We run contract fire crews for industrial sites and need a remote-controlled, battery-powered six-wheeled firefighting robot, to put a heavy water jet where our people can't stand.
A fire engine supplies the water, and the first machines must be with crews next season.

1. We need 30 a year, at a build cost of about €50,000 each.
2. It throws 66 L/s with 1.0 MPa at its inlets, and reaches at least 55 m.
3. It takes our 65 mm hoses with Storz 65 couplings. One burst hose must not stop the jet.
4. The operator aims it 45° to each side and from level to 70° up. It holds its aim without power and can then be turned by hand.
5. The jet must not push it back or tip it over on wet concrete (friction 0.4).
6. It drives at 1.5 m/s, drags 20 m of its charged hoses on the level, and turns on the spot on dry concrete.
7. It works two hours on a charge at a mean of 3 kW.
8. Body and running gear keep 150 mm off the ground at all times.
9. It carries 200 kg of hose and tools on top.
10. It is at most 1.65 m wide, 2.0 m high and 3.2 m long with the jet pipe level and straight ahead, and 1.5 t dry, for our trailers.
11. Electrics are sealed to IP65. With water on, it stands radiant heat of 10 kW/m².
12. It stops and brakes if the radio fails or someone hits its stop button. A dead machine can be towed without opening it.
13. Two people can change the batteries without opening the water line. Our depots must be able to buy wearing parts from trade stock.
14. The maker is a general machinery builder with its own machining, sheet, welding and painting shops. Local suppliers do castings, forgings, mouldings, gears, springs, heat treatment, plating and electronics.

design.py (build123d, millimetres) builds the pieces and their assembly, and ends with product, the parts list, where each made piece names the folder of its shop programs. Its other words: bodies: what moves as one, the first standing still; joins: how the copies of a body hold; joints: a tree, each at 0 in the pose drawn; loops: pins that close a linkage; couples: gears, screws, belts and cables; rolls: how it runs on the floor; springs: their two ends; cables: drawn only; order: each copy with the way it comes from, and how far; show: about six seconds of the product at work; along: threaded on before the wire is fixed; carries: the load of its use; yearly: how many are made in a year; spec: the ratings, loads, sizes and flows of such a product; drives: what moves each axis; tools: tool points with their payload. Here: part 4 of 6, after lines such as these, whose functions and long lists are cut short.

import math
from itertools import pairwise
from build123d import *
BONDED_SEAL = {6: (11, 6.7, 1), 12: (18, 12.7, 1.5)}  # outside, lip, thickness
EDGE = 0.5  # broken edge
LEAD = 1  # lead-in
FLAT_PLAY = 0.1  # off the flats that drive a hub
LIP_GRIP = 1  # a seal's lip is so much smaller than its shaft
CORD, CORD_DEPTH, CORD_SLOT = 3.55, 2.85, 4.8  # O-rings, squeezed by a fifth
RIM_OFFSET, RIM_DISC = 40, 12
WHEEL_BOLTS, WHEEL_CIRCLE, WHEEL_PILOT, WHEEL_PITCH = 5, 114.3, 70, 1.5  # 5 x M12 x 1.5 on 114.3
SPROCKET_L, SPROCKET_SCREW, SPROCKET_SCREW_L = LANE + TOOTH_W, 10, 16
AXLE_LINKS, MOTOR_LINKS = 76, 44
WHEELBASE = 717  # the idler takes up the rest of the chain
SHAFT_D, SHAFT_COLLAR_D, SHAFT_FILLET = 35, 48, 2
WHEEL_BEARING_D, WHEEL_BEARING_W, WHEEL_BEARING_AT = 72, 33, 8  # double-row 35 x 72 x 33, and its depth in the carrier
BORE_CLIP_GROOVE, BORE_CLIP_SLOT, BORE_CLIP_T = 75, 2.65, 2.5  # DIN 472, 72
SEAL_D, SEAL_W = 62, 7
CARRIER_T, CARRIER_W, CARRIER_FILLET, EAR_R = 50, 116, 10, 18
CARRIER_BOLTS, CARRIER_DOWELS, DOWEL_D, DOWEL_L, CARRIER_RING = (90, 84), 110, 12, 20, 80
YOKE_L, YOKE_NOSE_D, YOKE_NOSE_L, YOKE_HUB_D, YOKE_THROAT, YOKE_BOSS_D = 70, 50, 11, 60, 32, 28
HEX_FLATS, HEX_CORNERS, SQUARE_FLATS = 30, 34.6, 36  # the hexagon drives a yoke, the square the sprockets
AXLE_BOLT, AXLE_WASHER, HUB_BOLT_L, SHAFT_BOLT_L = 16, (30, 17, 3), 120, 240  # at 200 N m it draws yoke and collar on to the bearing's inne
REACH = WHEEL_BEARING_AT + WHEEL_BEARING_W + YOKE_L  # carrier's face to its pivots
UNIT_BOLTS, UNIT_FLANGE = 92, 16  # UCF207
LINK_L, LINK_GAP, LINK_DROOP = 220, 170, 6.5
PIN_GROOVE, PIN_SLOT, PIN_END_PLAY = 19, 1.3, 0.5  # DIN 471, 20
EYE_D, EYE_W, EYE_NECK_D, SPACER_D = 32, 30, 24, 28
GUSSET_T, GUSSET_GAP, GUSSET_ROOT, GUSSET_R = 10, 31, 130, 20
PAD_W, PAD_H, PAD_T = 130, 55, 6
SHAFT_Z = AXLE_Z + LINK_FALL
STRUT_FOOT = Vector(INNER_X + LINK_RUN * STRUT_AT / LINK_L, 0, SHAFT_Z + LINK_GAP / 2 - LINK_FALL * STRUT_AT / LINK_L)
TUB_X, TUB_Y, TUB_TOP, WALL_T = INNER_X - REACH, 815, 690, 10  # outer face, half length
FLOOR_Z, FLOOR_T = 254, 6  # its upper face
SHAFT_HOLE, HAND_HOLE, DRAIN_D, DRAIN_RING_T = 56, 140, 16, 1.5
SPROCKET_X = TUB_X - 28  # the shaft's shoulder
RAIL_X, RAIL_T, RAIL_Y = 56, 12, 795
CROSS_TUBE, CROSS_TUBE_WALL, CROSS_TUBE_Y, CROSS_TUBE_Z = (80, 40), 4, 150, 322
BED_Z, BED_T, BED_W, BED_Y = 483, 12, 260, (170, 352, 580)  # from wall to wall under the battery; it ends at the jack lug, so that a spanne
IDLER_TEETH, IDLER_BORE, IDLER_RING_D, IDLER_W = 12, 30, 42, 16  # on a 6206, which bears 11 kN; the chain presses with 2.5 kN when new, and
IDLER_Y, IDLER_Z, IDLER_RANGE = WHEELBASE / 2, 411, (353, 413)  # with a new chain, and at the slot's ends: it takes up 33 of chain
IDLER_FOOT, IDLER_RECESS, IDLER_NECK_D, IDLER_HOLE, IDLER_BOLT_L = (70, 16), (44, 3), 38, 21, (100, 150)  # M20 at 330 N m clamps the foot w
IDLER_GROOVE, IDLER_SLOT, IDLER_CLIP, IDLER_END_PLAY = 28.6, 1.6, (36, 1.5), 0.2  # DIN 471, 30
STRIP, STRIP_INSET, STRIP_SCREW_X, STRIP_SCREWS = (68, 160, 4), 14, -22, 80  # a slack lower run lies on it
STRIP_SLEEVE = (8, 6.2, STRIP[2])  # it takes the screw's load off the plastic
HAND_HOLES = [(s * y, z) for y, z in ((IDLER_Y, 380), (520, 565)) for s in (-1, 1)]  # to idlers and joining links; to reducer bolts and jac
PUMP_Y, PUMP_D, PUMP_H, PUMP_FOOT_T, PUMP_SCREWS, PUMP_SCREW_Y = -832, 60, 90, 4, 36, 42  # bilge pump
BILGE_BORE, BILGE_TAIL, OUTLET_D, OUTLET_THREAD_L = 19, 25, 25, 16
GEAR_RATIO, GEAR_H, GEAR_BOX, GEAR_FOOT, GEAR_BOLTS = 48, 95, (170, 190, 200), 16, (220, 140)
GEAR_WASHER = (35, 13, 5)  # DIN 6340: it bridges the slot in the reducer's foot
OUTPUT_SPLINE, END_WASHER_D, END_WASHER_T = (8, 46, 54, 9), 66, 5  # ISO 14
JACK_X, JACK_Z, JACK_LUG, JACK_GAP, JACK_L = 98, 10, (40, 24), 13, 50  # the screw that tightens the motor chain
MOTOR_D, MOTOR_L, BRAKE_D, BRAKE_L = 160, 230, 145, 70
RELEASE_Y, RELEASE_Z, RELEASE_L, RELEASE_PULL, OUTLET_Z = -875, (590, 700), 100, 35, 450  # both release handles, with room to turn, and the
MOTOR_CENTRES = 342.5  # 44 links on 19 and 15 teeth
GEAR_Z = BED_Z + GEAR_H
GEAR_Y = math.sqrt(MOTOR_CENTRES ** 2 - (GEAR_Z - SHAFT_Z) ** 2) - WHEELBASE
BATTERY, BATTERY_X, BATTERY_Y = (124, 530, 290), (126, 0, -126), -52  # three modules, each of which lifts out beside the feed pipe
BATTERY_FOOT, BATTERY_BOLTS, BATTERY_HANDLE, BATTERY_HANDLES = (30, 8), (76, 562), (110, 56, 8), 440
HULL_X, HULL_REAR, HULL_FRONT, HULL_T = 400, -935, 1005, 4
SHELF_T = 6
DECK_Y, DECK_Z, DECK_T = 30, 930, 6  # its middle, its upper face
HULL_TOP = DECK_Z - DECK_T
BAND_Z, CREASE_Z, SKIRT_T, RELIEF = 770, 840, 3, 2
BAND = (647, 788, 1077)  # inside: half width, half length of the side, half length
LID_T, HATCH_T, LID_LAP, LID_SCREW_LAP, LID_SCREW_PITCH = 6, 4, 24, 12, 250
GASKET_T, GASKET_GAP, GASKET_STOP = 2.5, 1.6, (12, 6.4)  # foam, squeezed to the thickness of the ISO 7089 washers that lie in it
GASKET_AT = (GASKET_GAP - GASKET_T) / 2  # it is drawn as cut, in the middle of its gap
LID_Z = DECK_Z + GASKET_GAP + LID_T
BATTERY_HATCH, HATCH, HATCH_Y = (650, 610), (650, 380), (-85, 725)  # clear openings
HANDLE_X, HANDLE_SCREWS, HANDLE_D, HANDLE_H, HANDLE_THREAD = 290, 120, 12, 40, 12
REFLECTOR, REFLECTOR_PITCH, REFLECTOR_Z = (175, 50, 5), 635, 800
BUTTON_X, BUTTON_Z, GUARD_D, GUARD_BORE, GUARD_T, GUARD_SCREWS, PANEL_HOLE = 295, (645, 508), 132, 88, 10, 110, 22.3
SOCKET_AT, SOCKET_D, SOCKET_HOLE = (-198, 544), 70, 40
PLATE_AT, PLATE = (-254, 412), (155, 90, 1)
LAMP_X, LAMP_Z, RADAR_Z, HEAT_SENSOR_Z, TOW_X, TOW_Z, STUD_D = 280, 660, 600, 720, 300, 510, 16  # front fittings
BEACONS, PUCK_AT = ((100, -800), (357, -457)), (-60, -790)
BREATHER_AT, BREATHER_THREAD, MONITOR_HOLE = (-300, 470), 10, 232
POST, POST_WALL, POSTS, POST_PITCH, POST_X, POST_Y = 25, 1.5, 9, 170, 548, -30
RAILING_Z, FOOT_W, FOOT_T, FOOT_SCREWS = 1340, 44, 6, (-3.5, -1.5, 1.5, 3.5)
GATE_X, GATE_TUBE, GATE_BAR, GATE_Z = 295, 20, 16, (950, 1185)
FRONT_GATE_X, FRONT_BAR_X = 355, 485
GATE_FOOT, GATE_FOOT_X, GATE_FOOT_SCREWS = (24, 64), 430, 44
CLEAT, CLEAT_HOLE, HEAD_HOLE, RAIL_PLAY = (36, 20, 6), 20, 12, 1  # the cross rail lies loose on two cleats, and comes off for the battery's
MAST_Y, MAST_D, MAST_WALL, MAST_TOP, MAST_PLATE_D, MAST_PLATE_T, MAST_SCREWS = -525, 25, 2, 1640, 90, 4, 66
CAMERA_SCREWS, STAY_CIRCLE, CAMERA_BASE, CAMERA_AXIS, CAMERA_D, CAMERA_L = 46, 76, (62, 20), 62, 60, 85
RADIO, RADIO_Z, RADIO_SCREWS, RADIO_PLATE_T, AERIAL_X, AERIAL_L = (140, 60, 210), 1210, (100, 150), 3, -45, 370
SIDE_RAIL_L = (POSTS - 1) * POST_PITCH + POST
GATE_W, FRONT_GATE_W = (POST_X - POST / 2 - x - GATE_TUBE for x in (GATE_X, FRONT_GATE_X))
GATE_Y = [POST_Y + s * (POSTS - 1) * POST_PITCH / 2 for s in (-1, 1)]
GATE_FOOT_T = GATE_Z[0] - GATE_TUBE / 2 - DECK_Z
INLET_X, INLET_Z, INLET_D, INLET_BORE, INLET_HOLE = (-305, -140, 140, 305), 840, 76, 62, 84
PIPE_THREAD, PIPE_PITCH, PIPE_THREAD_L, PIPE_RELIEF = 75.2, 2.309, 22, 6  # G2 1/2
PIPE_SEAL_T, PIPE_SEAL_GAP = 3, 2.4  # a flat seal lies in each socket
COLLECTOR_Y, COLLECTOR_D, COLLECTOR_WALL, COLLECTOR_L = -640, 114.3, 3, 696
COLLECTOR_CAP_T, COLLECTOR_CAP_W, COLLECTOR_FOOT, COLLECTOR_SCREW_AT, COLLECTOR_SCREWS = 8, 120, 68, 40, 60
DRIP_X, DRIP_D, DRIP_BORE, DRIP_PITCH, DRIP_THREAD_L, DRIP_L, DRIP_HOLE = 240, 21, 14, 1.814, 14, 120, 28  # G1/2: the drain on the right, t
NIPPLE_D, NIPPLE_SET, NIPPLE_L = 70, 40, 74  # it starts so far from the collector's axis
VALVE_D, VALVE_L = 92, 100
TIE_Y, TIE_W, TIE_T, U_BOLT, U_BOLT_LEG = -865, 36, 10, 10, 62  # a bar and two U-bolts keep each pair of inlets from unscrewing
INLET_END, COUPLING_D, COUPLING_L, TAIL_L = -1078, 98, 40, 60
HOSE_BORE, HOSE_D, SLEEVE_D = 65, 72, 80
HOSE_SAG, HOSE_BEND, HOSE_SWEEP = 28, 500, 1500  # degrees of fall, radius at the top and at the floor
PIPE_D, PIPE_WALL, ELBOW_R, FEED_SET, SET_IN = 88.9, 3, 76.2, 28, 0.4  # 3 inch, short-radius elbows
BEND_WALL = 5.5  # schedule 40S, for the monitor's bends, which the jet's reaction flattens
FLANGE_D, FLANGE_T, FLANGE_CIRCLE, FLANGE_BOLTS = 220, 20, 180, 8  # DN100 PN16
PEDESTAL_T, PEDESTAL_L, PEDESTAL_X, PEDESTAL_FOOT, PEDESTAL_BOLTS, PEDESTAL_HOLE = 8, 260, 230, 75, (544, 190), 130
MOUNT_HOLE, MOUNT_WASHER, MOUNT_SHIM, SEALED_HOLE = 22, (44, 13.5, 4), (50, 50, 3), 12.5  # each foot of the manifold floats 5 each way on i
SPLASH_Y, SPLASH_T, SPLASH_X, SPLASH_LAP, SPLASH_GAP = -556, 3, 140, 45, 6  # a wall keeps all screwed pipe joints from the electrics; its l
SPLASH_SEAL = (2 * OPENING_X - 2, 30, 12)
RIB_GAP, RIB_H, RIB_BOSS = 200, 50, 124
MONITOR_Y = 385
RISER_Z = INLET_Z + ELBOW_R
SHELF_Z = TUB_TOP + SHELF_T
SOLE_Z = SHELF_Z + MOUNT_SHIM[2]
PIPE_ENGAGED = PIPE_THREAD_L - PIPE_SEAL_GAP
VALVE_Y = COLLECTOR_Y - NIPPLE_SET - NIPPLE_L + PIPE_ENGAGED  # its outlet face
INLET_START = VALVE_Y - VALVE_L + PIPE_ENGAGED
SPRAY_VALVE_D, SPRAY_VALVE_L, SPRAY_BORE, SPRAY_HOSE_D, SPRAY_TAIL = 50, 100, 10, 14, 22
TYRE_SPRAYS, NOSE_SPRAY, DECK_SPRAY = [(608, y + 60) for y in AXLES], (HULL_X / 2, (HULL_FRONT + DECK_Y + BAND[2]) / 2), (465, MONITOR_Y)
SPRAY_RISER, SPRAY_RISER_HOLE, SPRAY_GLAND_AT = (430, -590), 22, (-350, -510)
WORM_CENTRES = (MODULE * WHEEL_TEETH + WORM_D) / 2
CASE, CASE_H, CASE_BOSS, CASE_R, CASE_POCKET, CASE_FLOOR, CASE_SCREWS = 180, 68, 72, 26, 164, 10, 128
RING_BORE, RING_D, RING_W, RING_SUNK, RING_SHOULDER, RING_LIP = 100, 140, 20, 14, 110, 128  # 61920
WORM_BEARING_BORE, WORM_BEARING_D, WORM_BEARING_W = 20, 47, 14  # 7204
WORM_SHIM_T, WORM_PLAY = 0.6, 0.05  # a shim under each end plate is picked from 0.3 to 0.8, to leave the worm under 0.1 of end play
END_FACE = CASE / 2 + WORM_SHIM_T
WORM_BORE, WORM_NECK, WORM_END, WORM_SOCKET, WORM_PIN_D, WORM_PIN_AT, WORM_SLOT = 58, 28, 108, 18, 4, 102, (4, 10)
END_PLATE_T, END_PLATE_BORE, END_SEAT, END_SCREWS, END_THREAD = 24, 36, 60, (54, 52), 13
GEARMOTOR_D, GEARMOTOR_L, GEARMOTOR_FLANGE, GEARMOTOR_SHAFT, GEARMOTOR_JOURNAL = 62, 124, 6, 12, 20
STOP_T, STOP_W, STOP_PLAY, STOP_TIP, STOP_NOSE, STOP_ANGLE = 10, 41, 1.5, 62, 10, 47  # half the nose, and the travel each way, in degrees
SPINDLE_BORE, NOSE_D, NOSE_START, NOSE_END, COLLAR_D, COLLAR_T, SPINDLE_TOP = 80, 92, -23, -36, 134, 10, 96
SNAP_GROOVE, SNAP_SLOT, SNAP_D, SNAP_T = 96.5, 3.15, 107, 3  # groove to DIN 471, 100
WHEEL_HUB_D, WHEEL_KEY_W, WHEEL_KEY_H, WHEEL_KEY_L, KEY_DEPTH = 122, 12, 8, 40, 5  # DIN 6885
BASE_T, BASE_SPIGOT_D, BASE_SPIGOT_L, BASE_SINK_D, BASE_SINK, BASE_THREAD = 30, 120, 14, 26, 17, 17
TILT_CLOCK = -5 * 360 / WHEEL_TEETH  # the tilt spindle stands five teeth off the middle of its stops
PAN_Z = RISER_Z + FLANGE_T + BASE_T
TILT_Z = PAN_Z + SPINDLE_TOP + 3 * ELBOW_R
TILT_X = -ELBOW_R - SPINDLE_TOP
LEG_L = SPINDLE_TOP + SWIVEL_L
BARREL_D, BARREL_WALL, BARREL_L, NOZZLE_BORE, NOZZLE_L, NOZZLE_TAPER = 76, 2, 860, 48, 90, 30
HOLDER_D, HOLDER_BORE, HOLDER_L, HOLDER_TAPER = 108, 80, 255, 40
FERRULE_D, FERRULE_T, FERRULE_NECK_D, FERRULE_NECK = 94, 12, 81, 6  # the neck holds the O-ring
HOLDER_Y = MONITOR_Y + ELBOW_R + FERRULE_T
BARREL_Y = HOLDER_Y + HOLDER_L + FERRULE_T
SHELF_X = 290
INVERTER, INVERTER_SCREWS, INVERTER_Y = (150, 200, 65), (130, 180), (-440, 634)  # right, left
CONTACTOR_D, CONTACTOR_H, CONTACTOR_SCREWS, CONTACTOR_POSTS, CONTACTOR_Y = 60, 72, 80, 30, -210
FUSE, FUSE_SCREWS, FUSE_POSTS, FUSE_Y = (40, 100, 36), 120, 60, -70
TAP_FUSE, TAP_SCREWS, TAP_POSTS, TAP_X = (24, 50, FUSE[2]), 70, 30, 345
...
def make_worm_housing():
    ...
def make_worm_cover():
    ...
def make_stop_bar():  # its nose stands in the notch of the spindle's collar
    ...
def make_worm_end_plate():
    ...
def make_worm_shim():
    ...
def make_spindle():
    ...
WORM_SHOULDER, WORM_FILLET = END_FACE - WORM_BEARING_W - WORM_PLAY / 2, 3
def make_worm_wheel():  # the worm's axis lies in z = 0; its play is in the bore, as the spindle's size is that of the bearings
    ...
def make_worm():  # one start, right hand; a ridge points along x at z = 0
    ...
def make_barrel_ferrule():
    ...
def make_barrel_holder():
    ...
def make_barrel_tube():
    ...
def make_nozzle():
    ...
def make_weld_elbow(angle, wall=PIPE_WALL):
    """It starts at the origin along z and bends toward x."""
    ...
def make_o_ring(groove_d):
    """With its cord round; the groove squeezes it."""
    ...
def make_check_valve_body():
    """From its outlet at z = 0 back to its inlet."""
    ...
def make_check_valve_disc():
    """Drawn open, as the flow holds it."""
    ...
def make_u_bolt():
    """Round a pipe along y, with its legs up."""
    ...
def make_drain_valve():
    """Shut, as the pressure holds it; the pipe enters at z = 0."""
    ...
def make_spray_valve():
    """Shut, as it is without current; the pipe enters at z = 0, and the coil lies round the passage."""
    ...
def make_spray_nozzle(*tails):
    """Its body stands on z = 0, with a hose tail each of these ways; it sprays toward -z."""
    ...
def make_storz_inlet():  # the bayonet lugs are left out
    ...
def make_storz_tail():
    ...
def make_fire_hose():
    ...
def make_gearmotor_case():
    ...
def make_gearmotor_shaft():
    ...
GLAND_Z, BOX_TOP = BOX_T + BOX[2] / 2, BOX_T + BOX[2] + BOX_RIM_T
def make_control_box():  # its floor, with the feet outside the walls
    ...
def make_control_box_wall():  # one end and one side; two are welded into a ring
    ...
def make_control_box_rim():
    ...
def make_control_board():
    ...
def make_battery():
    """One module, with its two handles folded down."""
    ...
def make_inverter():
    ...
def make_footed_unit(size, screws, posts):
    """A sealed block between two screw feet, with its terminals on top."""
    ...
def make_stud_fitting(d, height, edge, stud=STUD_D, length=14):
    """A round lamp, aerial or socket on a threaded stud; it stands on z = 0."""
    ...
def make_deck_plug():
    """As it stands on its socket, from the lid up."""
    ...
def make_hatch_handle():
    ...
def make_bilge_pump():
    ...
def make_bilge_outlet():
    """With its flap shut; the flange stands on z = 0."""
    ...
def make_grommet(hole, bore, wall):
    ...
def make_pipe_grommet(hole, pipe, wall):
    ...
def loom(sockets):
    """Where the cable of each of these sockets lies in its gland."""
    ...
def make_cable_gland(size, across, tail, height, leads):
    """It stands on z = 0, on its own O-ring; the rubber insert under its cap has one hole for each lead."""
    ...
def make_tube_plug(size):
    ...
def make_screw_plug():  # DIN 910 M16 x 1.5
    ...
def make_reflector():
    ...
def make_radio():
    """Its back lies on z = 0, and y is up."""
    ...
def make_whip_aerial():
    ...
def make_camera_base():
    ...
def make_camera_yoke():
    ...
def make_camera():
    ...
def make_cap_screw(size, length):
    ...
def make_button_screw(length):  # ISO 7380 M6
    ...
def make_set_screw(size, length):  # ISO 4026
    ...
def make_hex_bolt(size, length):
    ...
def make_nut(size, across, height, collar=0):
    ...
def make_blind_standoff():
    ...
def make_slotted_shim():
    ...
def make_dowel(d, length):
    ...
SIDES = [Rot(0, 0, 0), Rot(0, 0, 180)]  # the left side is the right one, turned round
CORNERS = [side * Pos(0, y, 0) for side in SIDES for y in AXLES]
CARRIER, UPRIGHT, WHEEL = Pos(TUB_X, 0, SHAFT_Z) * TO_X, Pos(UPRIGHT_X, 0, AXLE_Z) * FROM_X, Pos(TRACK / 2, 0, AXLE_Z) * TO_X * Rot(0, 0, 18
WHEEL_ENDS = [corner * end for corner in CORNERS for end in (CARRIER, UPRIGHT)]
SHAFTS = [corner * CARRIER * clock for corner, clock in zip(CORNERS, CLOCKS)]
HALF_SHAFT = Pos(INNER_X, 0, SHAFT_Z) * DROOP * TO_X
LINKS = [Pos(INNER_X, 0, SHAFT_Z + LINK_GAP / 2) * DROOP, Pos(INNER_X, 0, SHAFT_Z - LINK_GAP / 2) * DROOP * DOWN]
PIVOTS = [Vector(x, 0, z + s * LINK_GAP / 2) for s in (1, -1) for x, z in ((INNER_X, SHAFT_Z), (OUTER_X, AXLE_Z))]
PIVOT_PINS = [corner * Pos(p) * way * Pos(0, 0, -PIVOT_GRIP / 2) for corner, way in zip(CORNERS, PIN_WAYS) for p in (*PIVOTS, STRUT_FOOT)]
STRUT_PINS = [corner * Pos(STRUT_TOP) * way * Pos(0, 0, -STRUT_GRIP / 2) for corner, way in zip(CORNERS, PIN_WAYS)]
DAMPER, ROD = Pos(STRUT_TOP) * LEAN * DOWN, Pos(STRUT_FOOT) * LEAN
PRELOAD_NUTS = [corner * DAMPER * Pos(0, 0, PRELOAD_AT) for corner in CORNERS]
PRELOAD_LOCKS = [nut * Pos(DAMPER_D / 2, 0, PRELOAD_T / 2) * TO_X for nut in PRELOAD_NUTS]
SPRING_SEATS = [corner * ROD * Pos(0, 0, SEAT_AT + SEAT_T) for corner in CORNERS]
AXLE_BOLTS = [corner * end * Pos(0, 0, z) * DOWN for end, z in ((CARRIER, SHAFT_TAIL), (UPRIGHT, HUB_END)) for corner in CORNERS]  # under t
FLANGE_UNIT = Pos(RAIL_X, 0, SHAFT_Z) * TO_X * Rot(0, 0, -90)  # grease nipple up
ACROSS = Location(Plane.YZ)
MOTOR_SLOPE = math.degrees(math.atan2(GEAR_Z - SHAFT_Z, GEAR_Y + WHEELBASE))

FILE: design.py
MOTOR_GAP = MOTOR_PINS[MOTOR_LINKS // 2 - 5] - Vector(MOTOR_CENTRES, 0)  # a roller that lies on the small sprocket
REDUCERS = [side * Pos(0, GEAR_Y, GEAR_Z) for side in SIDES]
OUTPUTS = [reducer * ACROSS * Rot(0, 0, MOTOR_SLOPE + math.degrees(math.atan2(MOTOR_GAP.Y, MOTOR_GAP.X))) for reducer in REDUCERS]
MOTORS = [reducer * FROM_Y * Pos(0, 0, GEAR_BOX[1] / 2) for reducer in REDUCERS]
AXLE_CHAINS = [side * p * ACROSS for side in SIDES for p in (Pos(CHAIN_X[1], -WHEELBASE, SHAFT_Z), Pos(CHAIN_X[0], WHEELBASE, SHAFT_Z) * SIDES[1])]
IDLER_FEET = [side * Pos(RAIL_X, y, IDLER_Z) * ACROSS for side in SIDES for _, y in SPANS]
IDLER_SEATS = [foot * Pos(0, 0, shoulder) for foot, shoulder in zip(IDLER_FEET, IDLER_SHOULDERS * 2)]
IDLERS = [chain * Pos(IDLER_Y, IDLER_Z - SHAFT_Z) * Rot(0, 0, -90 - RUN_LINKS / 2 * 360 / IDLER_TEETH) for chain in AXLE_CHAINS]

JACKS = [reducer * Pos(JACK_X, -GEAR_BOX[1] / 2, JACK_Z - GEAR_H) * FROM_Y for reducer in REDUCERS]  # from the reducer's foot, the way the motor points
CHAIN_COVERS = [side * Pos(TUB_X, y, z) * TO_X for side in SIDES for y, z in HAND_HOLES]
DRAIN = Pos(0, 0, FLOOR_Z - FLOOR_T) * DOWN
PUMP = Pos(0, PUMP_Y, FLOOR_Z)
*RELEASES, OUTLET = (Pos(-HULL_X, RELEASE_Y, z) * FROM_X for z in (*RELEASE_Z, OUTLET_Z))
HATCHES = [Pos(0, y, LID_Z + GASKET_GAP) for y in HATCH_Y]
DECK = Pos(0, DECK_Y, 0)
REAR_GATES, FRONT_GATES = ([Pos(0, y, 0) * side for side in SIDES] for y in GATE_Y)
STILES = [gate * Pos(x + GATE_TUBE / 2, 0, 0) for gates, x in ((REAR_GATES, GATE_X), (FRONT_GATES, FRONT_GATE_X)) for gate in gates]
RAILINGS = [Pos(s * POST_X, POST_Y, 0) for s in (1, -1)]
CLEATS = [Pos(0, POST_Y, RAILING_Z - POST) * side * Pos(POST_X - POST / 2, 0, 0) for side in SIDES]
LUGS = [*[gate * Pos(GATE_X, 0, RAILING_Z - POST / 2) * Rot(0, 0, 90) for gate in REAR_GATES], Pos(0, POST_Y - POST / 2, RAILING_Z - POST / 2) * Rot(0, 0, 180)]
CAMERA = Pos(0, MAST_Y, MAST_TOP + MAST_PLATE_T)
RADIO_BACK = Pos(0, MAST_Y - MAST_D / 2 - RADIO_PLATE_T, RADIO_Z) * FROM_Y
INLETS = [Pos(x, 0, INLET_Z) * FROM_Y for x in INLET_X]  # z is measured to the rear
COUPLING_AT = -INLET_END - PIPE_ENGAGED
U_BOLTS = [Pos(x, TIE_Y, INLET_Z) for x in INLET_X]
PIPE_SEALS = [PIPE_THREAD_L - PIPE_SEAL_T - VALVE_Y, VALVE_L - PIPE_THREAD_L - VALVE_Y, COUPLING_AT + PIPE_THREAD_L - PIPE_SEAL_T]
DRIP = Pos(DRIP_X, COLLECTOR_Y, INLET_Z - COLLECTOR_D / 2 + COLLECTOR_WALL) * DOWN
SPRAY_FEED = Pos(-2 * DRIP_X, 0, 0) * DRIP
SPRAY_VALVE = SPRAY_FEED * Pos(0, 0, DRIP_L - DRIP_THREAD_L)
LEFT_SPRAYS, RIGHT_SPRAYS = (sorted([*[Pos(s * x, y, BAND_Z + SKIRT_T) * turn for x, y in TYRE_SPRAYS], Pos(s * DECK_SPRAY[0], DECK_SPRAY[1], HULL_TOP) * turn * Rot(0, 180, 0)], key=lambda place: -s * place.position.Y)
                             for s, turn in zip((-1, 1), SIDES))
SPRAYS = [*LEFT_SPRAYS, *[Pos(s * NOSE_SPRAY[0], NOSE_SPRAY[1], BAND_Z + SKIRT_T) * Rot(0, 0, -90) for s in (-1, 1)], *RIGHT_SPRAYS]  # y runs with the water
MOUNT_BOLTS = [Pos(*p, TUB_TOP) * DOWN for p in MOUNT_HOLES]  # from the wheel arches up
HOSES = [inlet * Pos(0, 0, COUPLING_AT + COUPLING_L + 16) for inlet in INLETS]
HOSE_SLOPE = Pos(0, -HOSE_BEND, TAIL_L + 10) * Rot(HOSE_SAG, 0, 0) * Pos(0, HOSE_BEND, 0)
PAN = Pos(0, MONITOR_Y, PAN_Z) * Rot(0, 0, 180)
TILT = Location(Plane((TILT_X, MONITOR_Y, TILT_Z), x_dir=(0, 0, 1), z_dir=(1, 0, 0)))
WORM_DRIVES, SPINDLES = [PAN, TILT], [PAN, TILT * Rot(0, 0, TILT_CLOCK)]
WORM_ENDS = [drive * Pos(s * END_FACE, WORM_CENTRES, WORM_Z) * way for drive in WORM_DRIVES for s, way in ((-1, FROM_X), (1, TO_X))]
MOTOR_ENDS, FREE_ENDS = WORM_ENDS[::2], WORM_ENDS[1::2]
LEG = Pos(-ELBOW_R, MONITOR_Y, TILT_Z - 2 * ELBOW_R) * FROM_X
ELBOWS = [Location(Plane((0, MONITOR_Y - ELBOW_R, INLET_Z), x_dir=(0, 0, 1), z_dir=(0, 1, 0))), PAN * Pos(0, 0, SPINDLE_TOP), Location(Plane((-ELBOW_R, MONITOR_Y, TILT_Z), x_dir=(0, 1, 0), z_dir=(1, 0, 0)))]
BARREL = Pos(0, 0, TILT_Z) * TO_Y  # z is measured forward
FERRULES = [BARREL * Pos(0, 0, HOLDER_Y), BARREL * Pos(0, 0, HOLDER_Y + HOLDER_L) * DOWN]
INVERTERS = [Pos(s * SHELF_X, y, SHELF_Z) * side for s, y, side in zip((1, -1), INVERTER_Y, SIDES)]
CONTROL_BOX = Pos(*BOX_AT, SHELF_Z)
BOX_LID = CONTROL_BOX * Pos(0, 0, BOX_TOP + GASKET_GAP)
BOX_GLANDS = [CONTROL_BOX * side * Pos(0, BOX[1] / 2 + BOX_T, GLAND_Z) * TO_Y * side for side in SIDES]  # front, rear
BUTTONS = [Pos(BUTTON_X, HULL_REAR, z) * FROM_Y for z in BUTTON_Z]
SOCKET = Pos(SOCKET_AT[0], HULL_REAR, SOCKET_AT[1]) * FROM_Y
FRONT = [Pos(x, HULL_FRONT, z) * TO_Y for x, z in FRONT_FITTINGS]
INSIDE = Pos(0, 0, -HULL_T) * DOWN  # the back of a hull panel
TOWING_EYES, TOWING_SOCKETS = FRONT[4:], [HEEL * Pos(s * TOW_X, 0, 0) for s in (-1, 1)]


def copies(piece, places):
    return [place * piece for place in places]


def on_each(places, points, z=0):
    return [place * Pos(x, y, z) for place in places for x, y in points]


def raised(places, z):
    return [place * Pos(0, 0, z) for place in places]


def in_corners(*places):
    return [corner * place for corner in CORNERS for place in places]


def at_height(points, z):
    return on_each([Location()], points, z)


if __name__ == "__main__":
    wheel_bearing, ring_bearing, worm_bearing = (SHAFT_D, WHEEL_BEARING_D, WHEEL_BEARING_W), (RING_BORE, RING_D, RING_W), (WORM_BEARING_BORE, WORM_BEARING_D, WORM_BEARING_W)
    rings = [drive * Pos(0, 0, z) for drive in WORM_DRIVES for z in (-RING_SUNK, UPPER_RING_Z)]
    assembly = Compound(children=[
        Pos(0, 0, FLOOR_Z) * make_tub_floor(),  # Tub floor-1
        *copies(make_bearing_rail(), [side * Pos(RAIL_X, 0, 0) for side in SIDES]),  # Bearing rail
        *copies(make_cross_tube(), [Pos(WALL_T - TUB_X, s * CROSS_TUBE_Y, CROSS_TUBE_Z) * TO_X for s in (-1, 1)]),  # Cross tube
        *copies(make_motor_bed(), raised(SIDES, BED_Z)),  # Motor bed
        *copies(make_jack_lug(), raised(JACKS, JACK_GAP)),  # Jack lug
        *copies(make_tub_wall(), [side * Pos(TUB_X, 0, 0) for side in SIDES]),  # Tub wall
        *copies(make_bulkhead(), on_each(SIDES, [(TUB_X - WALL_T, s * (TUB_Y + HULL_T / 2)) for s in (-1, 1)], FLOOR_Z)),  # Bulkhead
        Pos(0, 0, TUB_TOP) * make_right_shelf(),  # Right shelf-1
        Pos(0, 0, TUB_TOP) * make_left_shelf(),  # Left shelf-1
        make_rear_panel(),  # Rear panel-1
        make_front_panel(),  # Front panel-1
        Pos(0, HULL_FRONT - HULL_T, TOW_Z) * make_towing_bar(),  # Towing bar-1
        HEEL * INSIDE * make_rear_towing_bar(),  # Rear towing bar-1
        Pos(HULL_X - HULL_T / 2, 0, 0) * make_hull_side(),  # Hull side-1
        Pos(HULL_T / 2 - HULL_X, 0, 0) * make_left_hull_side(),  # Left hull side-1
        *copies(make_splash_wall(), [Pos(s * (SPLASH_X + HULL_X - HULL_T) / 2, SPLASH_Y, SHELF_Z) * FROM_Y for s in (1, -1)]),  # Splash wall
        *copies(make_strut_pad(), in_corners(Pos(HULL_X, 0, TUB_TOP + PAD_H / 2) * ACROSS)),  # Strut pad
        *copies(make_strut_gusset(), on_each(CORNERS, [(0, s * (GUSSET_GAP + GUSSET_T) / 2) for s in (-1, 1)])),  # Strut gusset
        *copies(make_deck_soffit(), [Pos(0, 0, BAND_Z + SKIRT_T / 2) * Rot(0, turn, 0) for turn in (0, 180)]),  # Deck soffit
        Pos(0, 0, DECK_Z) * make_deck_plate(),  # Deck plate-1
        DECK * skirt_place(0) * make_rear_skirt(),  # Rear skirt-1
        DECK * skirt_place(4) * make_front_skirt(),  # Front skirt-1
        *copies(make_side_skirt(), [DECK * skirt_place(k) for k in (2, 6)]),  # Side skirt
        *copies(make_right_corner_skirt(), [DECK * skirt_place(k) for k in (1, 5)]),  # Right-hand corner skirt
        *copies(make_left_corner_skirt(), [DECK * skirt_place(k) for k in (3, 7)]),  # Left-hand corner skirt
        DRAIN * make_ring(20, DRAIN_D + 0.2, DRAIN_RING_T),  # Drain sealing ring-1
        DRAIN * Pos(0, 0, DRAIN_RING_T) * make_screw_plug(),  # Drain plug-1
        PUMP * make_bilge_pump(),  # Bilge pump-1
        *copies(make_cap_screw(6, 10), at_height(PUMP_HOLES, FLOOR_Z + PUMP_FOOT_T)),  # Pump screw
        OUTLET * make_bilge_outlet(),  # Bilge outlet-1
        OUTLET * INSIDE * make_nut(OUTLET_D, 32, 6),  # Outlet nut-1
        *copies(make_reflector(), [DECK * side * Pos(BAND[0] + SKIRT_T, k * REFLECTOR_PITCH, REFLECTOR_Z) * ACROSS for side in SIDES for k in (-1, 0, 1)]),  # Reflector
        Pos(PLATE_AT[0], HULL_REAR, PLATE_AT[1]) * FROM_Y * make_rating_plate(),  # Rating plate-1

        *copies(make_flange_bearing_unit_housing(), in_corners(FLANGE_UNIT)),  # Flange bearing housing
        *copies(make_flange_bearing_unit_outer_ring(), in_corners(FLANGE_UNIT)),  # Flange bearing outer ring
        *copies(make_flange_bearing_unit_inner_ring(), in_corners(FLANGE_UNIT)),  # Flange bearing inner ring
        *copies(make_hex_bolt(12, 30), on_each(in_corners(FLANGE_UNIT), grid(UNIT_BOLTS, UNIT_BOLTS), UNIT_FLANGE)),  # Flange bearing bolt
        *copies(make_wall_carrier(), in_corners(CARRIER)),  # Wall carrier
        *copies(make_dowel(DOWEL_D, DOWEL_L), on_each(in_corners(CARRIER), ring_of(CARRIER_DOWELS, 2), -WALL_T)),  # Carrier dowel
        *copies(make_o_ring(CARRIER_RING + CORD - CORD_DEPTH), raised(in_corners(CARRIER), CORD_DEPTH / 2)),  # Carrier O-ring
        *copies(make_cap_screw(10, 60), on_each(in_corners(CARRIER), grid(*CARRIER_BOLTS), CARRIER_T)),  # Carrier screw
        *copies(make_upright(), in_corners(UPRIGHT)),  # Upright
        *copies(make_outer_ring(*wheel_bearing), raised(WHEEL_ENDS, WHEEL_BEARING_AT)),  # Wheel bearing outer ring
        *copies(make_inner_ring(*wheel_bearing, SHAFT_FILLET), raised(WHEEL_ENDS, WHEEL_BEARING_AT)),  # Wheel bearing inner ring
        *copies(make_internal_circlip_ring(), raised(WHEEL_ENDS, WHEEL_BEARING_AT - BORE_CLIP_T)),  # Bore circlip
        *copies(make_lip_seal(SEAL_D, YOKE_NOSE_D, SEAL_W), raised(WHEEL_ENDS, CARRIER_T - SEAL_W)),  # Shaft seal
        *copies(make_pivot_bush(), in_corners(*[Pos(p) * way * Pos(0, 0, CARRIER_W / 2) for p in PIVOTS for way in (FROM_Y, TO_Y)])),  # Pivot bush
        *copies(make_drive_shaft(), SHAFTS),  # Drive shaft
        *copies(make_axle_sprocket(), raised(SHAFTS, SHAFT_SHOULDER)),  # Axle sprocket
        *copies(make_set_screw(SPROCKET_SCREW, SPROCKET_SCREW_L), [p * TO_Y for p in on_each(SHAFTS, [(0, (SQUARE_FLATS - FLAT_PLAY) / 2 + SPROCKET_SCREW_L)], SHAFT_SHOULDER - SPROCKET_L / 2)]),  # Sprocket set screw
        *copies(make_chain(AXLE_PINS), AXLE_CHAINS),  # Axle chain
        *copies(make_chain(MOTOR_PINS), [side * Pos(CHAIN_X[0], -WHEELBASE, SHAFT_Z) * ACROSS * Rot(0, 0, MOTOR_SLOPE) for side in SIDES]),  # Motor chain
        *copies(make_short_idler_axle(), IDLER_FEET[::2]),  # Short idler axle
        *copies(make_long_idler_axle(), IDLER_FEET[1::2]),  # Long idler axle
        *copies(make_ring(IDLER_RING_D, IDLER_BORE, IDLER_W), IDLER_SEATS),  # Idler bearing inner ring
        *copies(make_idler_sprocket(), IDLERS),  # Idler sprocket
        *copies(make_circlip(IDLER_CLIP[0], IDLER_GROOVE, IDLER_CLIP[1], 5), raised(IDLER_SEATS, IDLER_CLIP_AT)),  # Idler circlip
        *copies(make_t_slot_nut(), raised(IDLER_FEET, -RAIL_T)),  # Idler nut
        *copies(make_hex_bolt(20, IDLER_BOLT_L[0]), raised(IDLER_SEATS[::2], IDLER_JOURNAL_L)),  # Short idler bolt
        *copies(make_hex_bolt(20, IDLER_BOLT_L[1]), raised(IDLER_SEATS[1::2], IDLER_JOURNAL_L)),  # Long idler bolt
        *copies(make_floor_strip(), on_each(SIDES, [(x - STRIP_INSET, y) for x, y in SPANS], FLOOR_Z)),  # Floor strip
        *copies(make_ring(*STRIP_SLEEVE), at_height(FLOOR_HOLES, FLOOR_Z)),  # Strip sleeve
        *copies(make_button_screw(10), at_height(FLOOR_HOLES, FLOOR_Z + STRIP[2])),  # Strip screw
        *copies(make_reducer_case(), REDUCERS),  # Reducer case
        *copies(make_reducer_shaft(), OUTPUTS),  # Reducer output shaft
        *copies(make_traction_motor(), MOTORS),  # Traction motor
        *copies(make_motor_brake(), raised(MOTORS, MOTOR_L)),  # Motor brake
        *copies(make_motor_sprocket(), raised(OUTPUTS, SPROCKET_X)),  # Motor sprocket
        *copies(make_shaft_end_washer(), raised(OUTPUTS, SPROCKET_X)),  # Shaft end washer
        *copies(make_hex_bolt(12, 25), raised(OUTPUTS, SPROCKET_X + END_WASHER_T)),  # Shaft end bolt
        *copies(make_ring(*GEAR_WASHER), on_each(SIDES, GEAR_HOLES, BED_Z + GEAR_FOOT)),  # Reducer washer
        *copies(make_hex_bolt(12, 35), on_each(SIDES, GEAR_HOLES, BED_Z + GEAR_FOOT + GEAR_WASHER[2])),  # Reducer bolt
        *copies(make_hex_bolt(10, JACK_L), raised(JACKS, JACK_L)),  # Jack screw
        *copies(make_nut(10, 16, 8.4), raised(JACKS, JACK_GAP + BED_T)),  # Jack nut
        *copies(make_release_body(), RELEASES),  # Brake release body
        *copies(make_release_handle(), RELEASES),  # Brake release handle
        *copies(make_nut(STUD_D, 22, 5), [place * INSIDE for place in RELEASES]),  # Brake release nut
        *copies(make_chain_cover_gasket(), raised(CHAIN_COVERS, GASKET_AT)),  # Chain cover gasket
        *copies(make_chain_cover(), raised(CHAIN_COVERS, GASKET_GAP)),  # Chain cover
        *copies(make_button_screw(16), on_each(CHAIN_COVERS, CHAIN_COVER_SCREWS, GASKET_GAP + HATCH_T)),  # Chain cover screw

        *copies(make_half_shaft_yoke(), raised(WHEEL_ENDS, REACH)),  # Half shaft yoke
        *copies(make_half_shaft_cross(), in_corners(HALF_SHAFT, HALF_SHAFT * Pos(0, 0, LINK_L))),  # Half shaft cross
        *copies(make_half_shaft_tube(), in_corners(HALF_SHAFT)),  # Half shaft tube
        *copies(make_half_shaft_slider(), in_corners(HALF_SHAFT * Pos(0, 0, LINK_L))),  # Half shaft slider
        *copies(make_ring(*AXLE_WASHER), AXLE_BOLTS),  # Axle washer
        *copies(make_cap_screw(AXLE_BOLT, SHAFT_BOLT_L), raised(AXLE_BOLTS[:6], AXLE_WASHER[2])),  # Drive shaft bolt
        *copies(make_cap_screw(AXLE_BOLT, HUB_BOLT_L), raised(AXLE_BOLTS[6:], AXLE_WASHER[2])),  # Hub bolt
        *copies(make_suspension_link(), in_corners(*LINKS)),  # Suspension link
        *copies(make_pivot_pin(), PIVOT_PINS),  # Pivot pin
        *copies(make_strut_pin(), STRUT_PINS),  # Strut pin
        *copies(make_external_circlip_ring(), raised(PIVOT_PINS, PIVOT_GRIP + PIN_END_PLAY) + raised(STRUT_PINS, STRUT_GRIP + PIN_END_PLAY)),  # Pin circlip
        *copies(make_strut_spacer(), in_corners(*[Pos(STRUT_FOOT) * way * Pos(0, 0, (EYE_W + EDGE) / 2) for way in (FROM_Y, TO_Y)])),  # Strut spacer
        *copies(make_damper_body(), in_corners(DAMPER)),  # Damper body
        *copies(make_damper_rod(), in_corners(ROD)),  # Damper rod
        *copies(make_strut_spring(), [SPRING_SEATS[k] for k in (0, 2, 3, 5)]),  # Strut spring
        *copies(make_middle_strut_spring(), SPRING_SEATS[1::3]),  # Middle strut spring
        *copies(make_preload_nut(), PRELOAD_NUTS),  # Preload nut
        *copies(make_set_screw_brass_screw(), PRELOAD_LOCKS),  # Preload set screw
        *copies(make_set_screw_brass_tip(), PRELOAD_LOCKS),  # Set screw tip
        *copies(make_wheel_hub(), in_corners(UPRIGHT)),  # Wheel hub
        *copies(make_rim(), in_corners(WHEEL)),  # Rim
        *copies(make_tyre(), in_corners(WHEEL)),  # Tyre
        *copies(make_hub_cap(), in_corners(WHEEL * Pos(0, 0, RIM_OFFSET + RIM_DISC))),  # Hub cap
        *copies(make_wheel_bolt(), on_each(in_corners(WHEEL), ring_of(WHEEL_CIRCLE, WHEEL_BOLTS), RIM_OFFSET + RIM_DISC)),  # Wheel bolt

        Pos(0, COLLECTOR_Y, INLET_Z) * make_collector_tube(),  # Collector tube-1
        *copies(make_collector_cap(), [Pos(0, COLLECTOR_Y, INLET_Z) * side * Pos(COLLECTOR_L / 2, 0, 0) for side in SIDES]),  # Collector cap
        DRIP * make_drain_pipe(),  # Drain pipe-1
        DRIP * Pos(0, 0, DRIP_L - DRIP_THREAD_L) * make_drain_valve(),  # Drain valve-1
        *copies(make_pipe_grommet(DRIP_HOLE, DRIP_D, SHELF_T), [Pos(s * DRIP_X, COLLECTOR_Y, TUB_TOP) for s in (1, -1)]),  # Drain grommet
        SPRAY_FEED * make_drain_pipe(),  # Drain pipe-2
        SPRAY_VALVE * make_spray_valve(),  # Spray valve-1
        *copies(make_spray_nozzle(FROM_Y, TO_Y), SPRAYS[:-1]),  # Spray nozzle
        SPRAYS[-1] * make_spray_nozzle(FROM_Y),  # End spray nozzle-1
        *copies(make_nut(STUD_D, 22, 5), [place * Pos(0, 0, -DECK_T if place.position.Z > CREASE_Z else -SKIRT_T) * DOWN for place in SPRAYS]),  # Spray nut
        Pos(-SPRAY_RISER[0], SPRAY_RISER[1], BAND_Z) * make_grommet(SPRAY_RISER_HOLE, SPRAY_HOSE_D + 2, SKIRT_T),  # Spray hose grommet-1
        Pos(*SPRAY_GLAND_AT, SHELF_Z) * make_cable_gland(*SHELF_GLAND, {"spray valve": (0, 0)}),  # Shelf gland-1
        *copies(make_inlet_nipple(), raised(INLETS, NIPPLE_SET - COLLECTOR_Y)),  # Inlet nipple
        *copies(make_check_valve_body(), raised(INLETS, -VALVE_Y)),  # Check valve body
        *copies(make_check_valve_disc(), raised(INLETS, -VALVE_Y)),  # Check valve disc
        *copies(make_inlet_pipe(), raised(INLETS, -INLET_START)),  # Inlet pipe
        *copies(make_ring(PIPE_THREAD - 1, INLET_BORE, PIPE_SEAL_T), [place for z in PIPE_SEALS for place in raised(INLETS, z)]),  # Pipe seal
        *copies(make_pipe_grommet(INLET_HOLE, INLET_D, HULL_T), raised(INLETS, -HULL_REAR - HULL_T)),  # Inlet grommet
        *copies(make_inlet_tie_bar(), on_each(U_BOLTS[::2], [(INLET_PAIR / 2, 0)], INLET_D / 2)),  # Inlet tie bar
        *copies(make_u_bolt(), U_BOLTS),  # Inlet U-bolt
        *copies(make_nut(U_BOLT, 16, 8.4), on_each(U_BOLTS, ring_of(U_BOLT_SPAN, 2), INLET_D / 2 + TIE_T)),  # U-bolt nut
        *copies(make_storz_inlet(), raised(INLETS, COUPLING_AT)),  # Storz inlet half
        *copies(make_storz_tail(), raised(INLETS, COUPLING_AT + COUPLING_L)),  # Storz hose half
        *copies(make_fire_hose(), HOSES),  # Fire hose
        *copies(make_ring(SLEEVE_D, HOSE_D, TAIL_L + 10), HOSES[:2]),  # Orange hose binding
        *copies(make_ring(SLEEVE_D, HOSE_D, TAIL_L + 10), HOSES[2:]),  # Green hose binding
        *copies(make_ring(SLEEVE_D, HOSE_D, TAIL_L + 10), [hose * HOSE_SLOPE * Pos(0, 0, z) for hose, z in zip(HOSES[2:], (20, 160))]),  # Hose guard sleeve
        Pos(0, COLLECTOR_Y + FEED_SET, INLET_Z) * TO_Y * make_feed_pipe(),  # Feed pipe-1
        Pos(0, SPLASH_Y - SPLASH_T - SPLASH_GAP, INLET_Z) * FROM_Y * make_splash_plate(),  # Splash plate-1
        *copies(make_weld_elbow(90), ELBOWS[:1]),  # Riser elbow

        Pos(0, MONITOR_Y, RISER_Z) * make_riser_flange(),  # Riser flange-1
        Pos(0, MONITOR_Y, SOLE_Z) * make_pedestal(),  # Pedestal-1
        *copies(make_pedestal_rib(), [Pos(0, MONITOR_Y + s * RIB_GAP / 2, INLET_Z) * FROM_Y for s in (-1, 1)]),  # Pedestal rib
        *copies(make_slotted_shim(), [Pos(x, y, SHELF_Z) * SIDES[x < 0] for x, y in MOUNT_HOLES]),  # Foot shim
        *copies(make_ring(*BONDED_SEAL[12]), MOUNT_BOLTS),  # Foot sealing washer
        *copies(make_hex_bolt(12, 40), raised(MOUNT_BOLTS[:4], BONDED_SEAL[12][2])),  # Pedestal bolt
        *copies(make_hex_bolt(12, 40), raised(MOUNT_BOLTS[4:], BONDED_SEAL[12][2])),  # Collector screw
        *copies(make_ring(*MOUNT_WASHER), at_height(MOUNT_HOLES, SOLE_Z + PEDESTAL_T)),  # Foot washer
        *copies(make_nut(12, 18, 10.8, 3.6), at_height(PEDESTAL_HOLES, SOLE_Z + PEDESTAL_T + MOUNT_WASHER[2])),  # Pedestal nut
        *copies(make_nut(12, 18, 10.8, 3.6), at_height(COLLECTOR_HOLES, SOLE_Z + COLLECTOR_CAP_T + MOUNT_WASHER[2])),  # Collector nut

        PAN * make_monitor_base(),  # Monitor base-1
        PAN * Pos(0, 0, -BASE_T - BASE_SPIGOT_L / 2) * make_o_ring(BASE_SPIGOT_D - 2 * CORD_DEPTH),  # Base O-ring-1
        *copies(make_cap_screw(16, 30), on_each([PAN], FLANGE_HOLES, -BASE_SINK)),  # Base screw
        *copies(make_worm_housing(), WORM_DRIVES),  # Worm housing
        *copies(make_worm_cover(), raised(WORM_DRIVES, CASE_H)),  # Worm cover
        *copies(make_cap_screw(8, 90), on_each(WORM_DRIVES, PLAIN_HOLES, COVER_TOP)),  # Housing screw
        *copies(make_stop_bar(), raised(WORM_DRIVES, COVER_TOP)),  # Stop bar
        *copies(make_cap_screw(8, 100), on_each(WORM_DRIVES, STOP_HOLES, COVER_TOP + STOP_T)),  # Stop bar screw
        *copies(make_grease_nipple_nipple(), [drive * GREASE_POINT for drive in WORM_DRIVES]),  # Grease nipple
        *copies(make_lip_seal(RING_LIP, RING_SHOULDER, 5), raised(WORM_DRIVES, COVER_TOP - 5)),  # Dust seal
        *copies(make_outer_ring(*ring_bearing), rings),  # Swivel bearing outer ring
        *copies(make_inner_ring(*ring_bearing), rings),  # Swivel bearing inner ring
        *copies(make_spindle(), SPINDLES),  # Spindle
        *copies(make_circlip(SNAP_D, SNAP_GROOVE, SNAP_T, 6), raised(SPINDLES, -RING_SUNK - SNAP_T)),  # Spindle circlip
        *copies(make_o_ring(NOSE_D - 2 * CORD_DEPTH), raised(SPINDLES, NOSE_GROOVE + CORD_SLOT / 2)),  # Spindle O-ring
        *copies(make_key(WHEEL_KEY_W, WHEEL_KEY_H, WHEEL_KEY_L), on_each(SPINDLES, [(RING_BORE / 2 - KEY_DEPTH, 0)], KEY_Z)),  # Spindle key
        *copies(make_worm_wheel(), raised(SPINDLES, WORM_Z)),  # Worm wheel
        *copies(make_worm(), [end * Pos(0, 0, -END_FACE) * Rot(0, 0, -90) for end in MOTOR_ENDS]),  # Worm
        *copies(make_outer_ring(*worm_bearing), raised(WORM_ENDS, -WORM_BEARING_W)),  # Worm bearing outer ring
        *copies(make_inner_ring(*worm_bearing), raised(WORM_ENDS, WORM_SHOULDER - END_FACE)),  # Worm bearing inner ring
        *copies(make_worm_shim(), raised(WORM_ENDS, -WORM_SHIM_T)),  # Worm shim
        *copies(make_worm_end_plate(), WORM_ENDS),  # Worm end plate
        *copies(make_cap_screw(5, 35), on_each(FREE_ENDS, grid(*END_SCREWS[::-1]), END_PLATE_T)),  # End plate screw
        *copies(make_stud_fitting(END_PLATE_BORE + 2, 3, 1, END_PLATE_BORE + LIP_GRIP / 2, 5), raised(FREE_ENDS, END_PLATE_T)),  # Override cap
        *copies(make_gearmotor_case(), raised(MOTOR_ENDS, END_PLATE_T)),  # Gear motor
        *copies(make_gearmotor_shaft(), raised(MOTOR_ENDS, END_PLATE_T)),  # Gear motor shaft
        *copies(make_cap_screw(5, 40), on_each(MOTOR_ENDS, grid(*END_SCREWS[::-1]), END_PLATE_T + GEARMOTOR_FLANGE)),  # Gear motor screw
        *copies(make_spring_pin_pin(), [p * TO_Y * Pos(0, 0, SPRING_PIN_L / 2) for p in raised(MOTOR_ENDS, WORM_PIN_AT - END_FACE)]),  # Worm pin
        *copies(make_weld_elbow(90, BEND_WALL), ELBOWS[1:]),  # Monitor elbow
        LEG * make_monitor_leg(),  # Monitor leg-1
        LEG * Pos(0, 0, LEG_L) * make_weld_elbow(180, BEND_WALL),  # Return bend-1
        TILT * make_swivel_flange(),  # Swivel flange-1
        *copies(make_barrel_ferrule(), FERRULES),  # Barrel ferrule
        *copies(make_o_ring(FERRULE_NECK_D), raised(FERRULES, FERRULE_NECK / 2)),  # Barrel O-ring
        BARREL * Pos(0, 0, HOLDER_Y) * make_barrel_holder(),  # Barrel holder-1
        BARREL * Pos(0, 0, BARREL_Y) * make_barrel_tube(),  # Barrel tube-1
        BARREL * Pos(0, 0, BARREL_Y + BARREL_L) * make_nozzle(),  # Nozzle-1

        Pos(0, OPENING_MID, DECK_Z + GASKET_AT) * make_lid_gasket(),  # Lid gasket-1
        Pos(0, 0, LID_Z) * make_deck_lid(),  # Deck lid-1
        Pos(0, SPLASH_Y - SPLASH_T - SPLASH_GAP / 2, LID_Z - LID_T - SPLASH_SEAL[2]) * make_splash_seal(),  # Splash seal-1
        Pos(0, HATCH_Y[0], LID_Z + GASKET_AT) * make_battery_hatch_gasket(),  # Battery hatch gasket-1
        Pos(0, HATCH_Y[1], LID_Z + GASKET_AT) * make_hatch_gasket(),  # Hatch gasket-1
        HATCHES[0] * make_battery_hatch(),  # Battery hatch-1
        HATCHES[1] * make_hatch(),  # Hatch-1
        *copies(make_ring(*BONDED_SEAL[6]), on_each(HATCHES, grid(2 * HANDLE_X, HANDLE_SCREWS), HATCH_T)),  # Handle sealing washer
        *copies(make_hatch_handle(), on_each(HATCHES, ring_of(2 * HANDLE_X, 2), HATCH_T + BONDED_SEAL[6][2])),  # Hatch handle
        *copies(make_button_screw(16), [p * DOWN for p in on_each(HATCHES, grid(2 * HANDLE_X, HANDLE_SCREWS))]),  # Handle screw
        *copies(make_ring(*GASKET_STOP, GASKET_GAP), on_each(CHAIN_COVERS, CHAIN_COVER_SCREWS) + at_height(LID_HOLES, DECK_Z) + at_height(HATCH_HOLES, LID_Z)),  # Gasket stop
        *copies(make_button_screw(16), at_height(LID_HOLES, LID_Z)),  # Lid screw
        *copies(make_button_screw(12), at_height(HATCH_HOLES, LID_Z + GASKET_GAP + HATCH_T)),  # Hatch screw
        Pos(0, MONITOR_Y, LID_Z - LID_T) * make_pipe_grommet(MONITOR_HOLE, FLANGE_D, LID_T),  # Monitor grommet-1
        *copies(make_rail_foot(), raised(RAILINGS, DECK_Z)),  # Rail foot
        *copies(make_post(), on_each(RAILINGS, [(0, (k - POSTS // 2) * POST_PITCH) for k in range(POSTS)], DECK_Z + FOOT_T)),  # Post
        *copies(make_side_rail(), [p * TO_Y for p in on_each(RAILINGS, [(0, -SIDE_RAIL_L / 2)], RAILING_Z - POST / 2)]),  # Side rail
        Pos(POST / 2 - POST_X + RAIL_PLAY, POST_Y, RAILING_Z - POST / 2) * TO_X * make_cross_rail(),  # Cross rail-1
        *copies(make_rail_cleat(), CLEATS),  # Rail cleat
        *copies(make_button_screw(10), on_each(CLEATS, [(-CLEAT_HOLE, 0)], POST_WALL)),  # Cross rail screw
        *copies(make_gate_rail(), [gate * Pos(GATE_X + GATE_TUBE, 0, z) * TO_X for gate in REAR_GATES for z in (*GATE_Z, RAILING_Z - GATE_TUBE / 2)]),  # Gate rail
        *copies(make_gate_stile(), raised(STILES, GATE_Z[0] - GATE_TUBE / 2)),  # Gate stile
        *copies(make_lower_gate_bar(), on_each(REAR_GATES, [(GATE_X + GATE_TUBE + GATE_W * k / 4, 0) for k in (1, 2, 3)], GATE_Z[0] + GATE_TUBE / 2)),  # Lower gate bar
        *copies(make_upper_gate_bar(), on_each(REAR_GATES, [(GATE_X + GATE_TUBE + GATE_W / 2, 0)], GATE_Z[1] + GATE_TUBE / 2)),  # Upper gate bar
        *copies(make_front_gate_rail(), [gate * Pos(FRONT_GATE_X + GATE_TUBE, 0, z) * TO_X for gate in FRONT_GATES for z in (GATE_Z[0], RAILING_Z - GATE_TUBE / 2)]),  # Front gate rail
        *copies(make_front_gate_bar(), on_each(FRONT_GATES, [(FRONT_BAR_X, 0)], GATE_Z[0] + GATE_TUBE / 2)),  # Front gate bar
        *copies(make_gate_foot(), on_each(REAR_GATES + FRONT_GATES, [(GATE_FOOT_X, 0)], DECK_Z)),  # Gate foot
        *copies(make_stay_lug(), LUGS),  # Stay lug
        *copies(make_tube_plug(POST), [railing * side * Pos(0, SIDE_RAIL_L / 2, RAILING_Z - POST / 2) * TO_Y for railing in RAILINGS for side in SIDES]),  # Rail plug
        *copies(make_tube_plug(GATE_TUBE), raised(STILES, RAILING_Z)),  # Stile plug
        *copies(make_button_screw(12), at_height(RAILING_HOLES, DECK_Z + FOOT_T)),  # Railing screw
        *copies(make_button_screw(16), at_height(GATE_HOLES, DECK_Z + GATE_FOOT_T)),  # Gate screw
        *copies(make_button_screw(10), at_height(MAST_HOLES, LID_Z + MAST_PLATE_T)),  # Mast screw
        Pos(0, MAST_Y, LID_Z) * make_mast_foot(),  # Mast foot-1
        Pos(0, MAST_Y, LID_Z + MAST_PLATE_T) * make_mast_tube(),  # Mast tube-1
        Pos(0, MAST_Y, MAST_TOP) * make_mast_top(),  # Mast top-1
        RADIO_BACK * Pos(0, 0, -RADIO_PLATE_T) * make_radio_plate(),  # Radio plate-1
        RADIO_BACK * make_radio(),  # Radio-1
        RADIO_BACK * Pos(AERIAL_X, RADIO[2] / 2, RADIO[1] / 2) * TO_Y * make_whip_aerial(),  # Whip aerial-1
        *copies(make_cap_screw(5, 10), [p * DOWN for p in on_each([RADIO_BACK], grid(*RADIO_SCREWS), -RADIO_PLATE_T)]),  # Radio screw
        CAMERA * make_camera_base(),  # Camera base-1
        CAMERA * make_camera_yoke(),  # Camera yoke-1
        CAMERA * Pos(0, 0, CAMERA_AXIS) * make_camera(),  # Camera-1
        *copies(make_cap_screw(4, 10), [p * DOWN for p in on_each([CAMERA], ring_of(CAMERA_SCREWS, 3, -90), -MAST_PLATE_T)]),  # Camera screw
        *copies(make_stud_fitting(50, 56, 22), at_height(BEACONS, LID_Z)),  # Beacon lamp
        Pos(*PUCK_AT, LID_Z) * make_stud_fitting(110, 28, 20),  # Satellite aerial-1
        *copies(make_stud_fitting(24, DECK_SOCKET_H, LEAD, length=DECK_SOCKET_TAIL), at_height(DECK_SOCKETS, LID_Z)),  # Deck socket
        *copies(make_deck_plug(), at_height(DECK_SOCKETS, LID_Z)),  # Deck plug
        *copies(make_stud_fitting(22, 8, 3, length=BREATHER_THREAD), [Pos(*BREATHER_AT, LID_Z), BOX_LID * Pos(0, 0, BOX_T)]),  # Breather

        *copies(make_battery(), [Pos(x, BATTERY_Y, BED_Z) for x in BATTERY_X]),  # Battery
        *copies(make_hex_bolt(12, 20), at_height(BATTERY_HOLES, BED_Z + BATTERY_FOOT[1])),  # Battery bolt
        *copies(make_inverter(), INVERTERS),  # Motor inverter
        Pos(SHELF_X, CONTACTOR_Y, SHELF_Z) * make_footed_unit((CONTACTOR_D, CONTACTOR_D, CONTACTOR_H), CONTACTOR_SCREWS, ring_of(CONTACTOR_POSTS, 2, 90)),  # Contactor-1
        Pos(SHELF_X, FUSE_Y, SHELF_Z) * make_footed_unit(FUSE, FUSE_SCREWS, ring_of(FUSE_POSTS, 2, 90)),  # Main fuse-1
        Pos(TAP_X, TAP_Y, SHELF_Z) * make_footed_unit(TAP_FUSE, TAP_SCREWS, ring_of(TAP_POSTS, 2, 90)),  # Converter fuse-1
        Pos(SHELF_X, CONVERTER_Y, SHELF_Z) * make_footed_unit(CONVERTER, CONVERTER_SCREWS, CONVERTER_POSTS),  # Converter-1
        *copies(make_cap_screw(6, 16), at_height(INVERTER_HOLES + SWITCHGEAR_HOLES, SHELF_Z + 8)),  # Shelf screw
        CONTROL_BOX * make_control_box(),  # Control box-1
        *copies(make_cap_screw(6, 10), at_height(BOX_HOLES, SHELF_Z + BOX_T)),  # Box screw
        *copies(make_control_box_wall(), [CONTROL_BOX * side * Pos(0, 0, BOX_T) for side in SIDES]),  # Control box wall
        CONTROL_BOX * Pos(0, 0, BOX_TOP - BOX_RIM_T) * make_control_box_rim(),  # Control box rim-1
        *copies(make_blind_standoff(), on_each([CONTROL_BOX], grid(*BOARD_HOLES))),  # Board standoff
        CONTROL_BOX * Pos(0, 0, STANDOFF_H) * make_control_board(),  # Control board-1
        *copies(make_cap_screw(3, 6), on_each([CONTROL_BOX], grid(*BOARD_HOLES), STANDOFF_H + BOARD[2])),  # Board screw
        BOX_GLANDS[0] * make_cable_gland(*BOX_GLAND, loom(FRONT_SOCKETS)),  # Front box gland-1
        BOX_GLANDS[1] * make_cable_gland(*BOX_GLAND, loom(REAR_SOCKETS)),  # Rear box gland-1
        *copies(make_nut(*BOX_GLAND[:2], GLAND_NUT_T), [p * DOWN for p in raised(BOX_GLANDS, -BOX_T)]),  # Gland nut
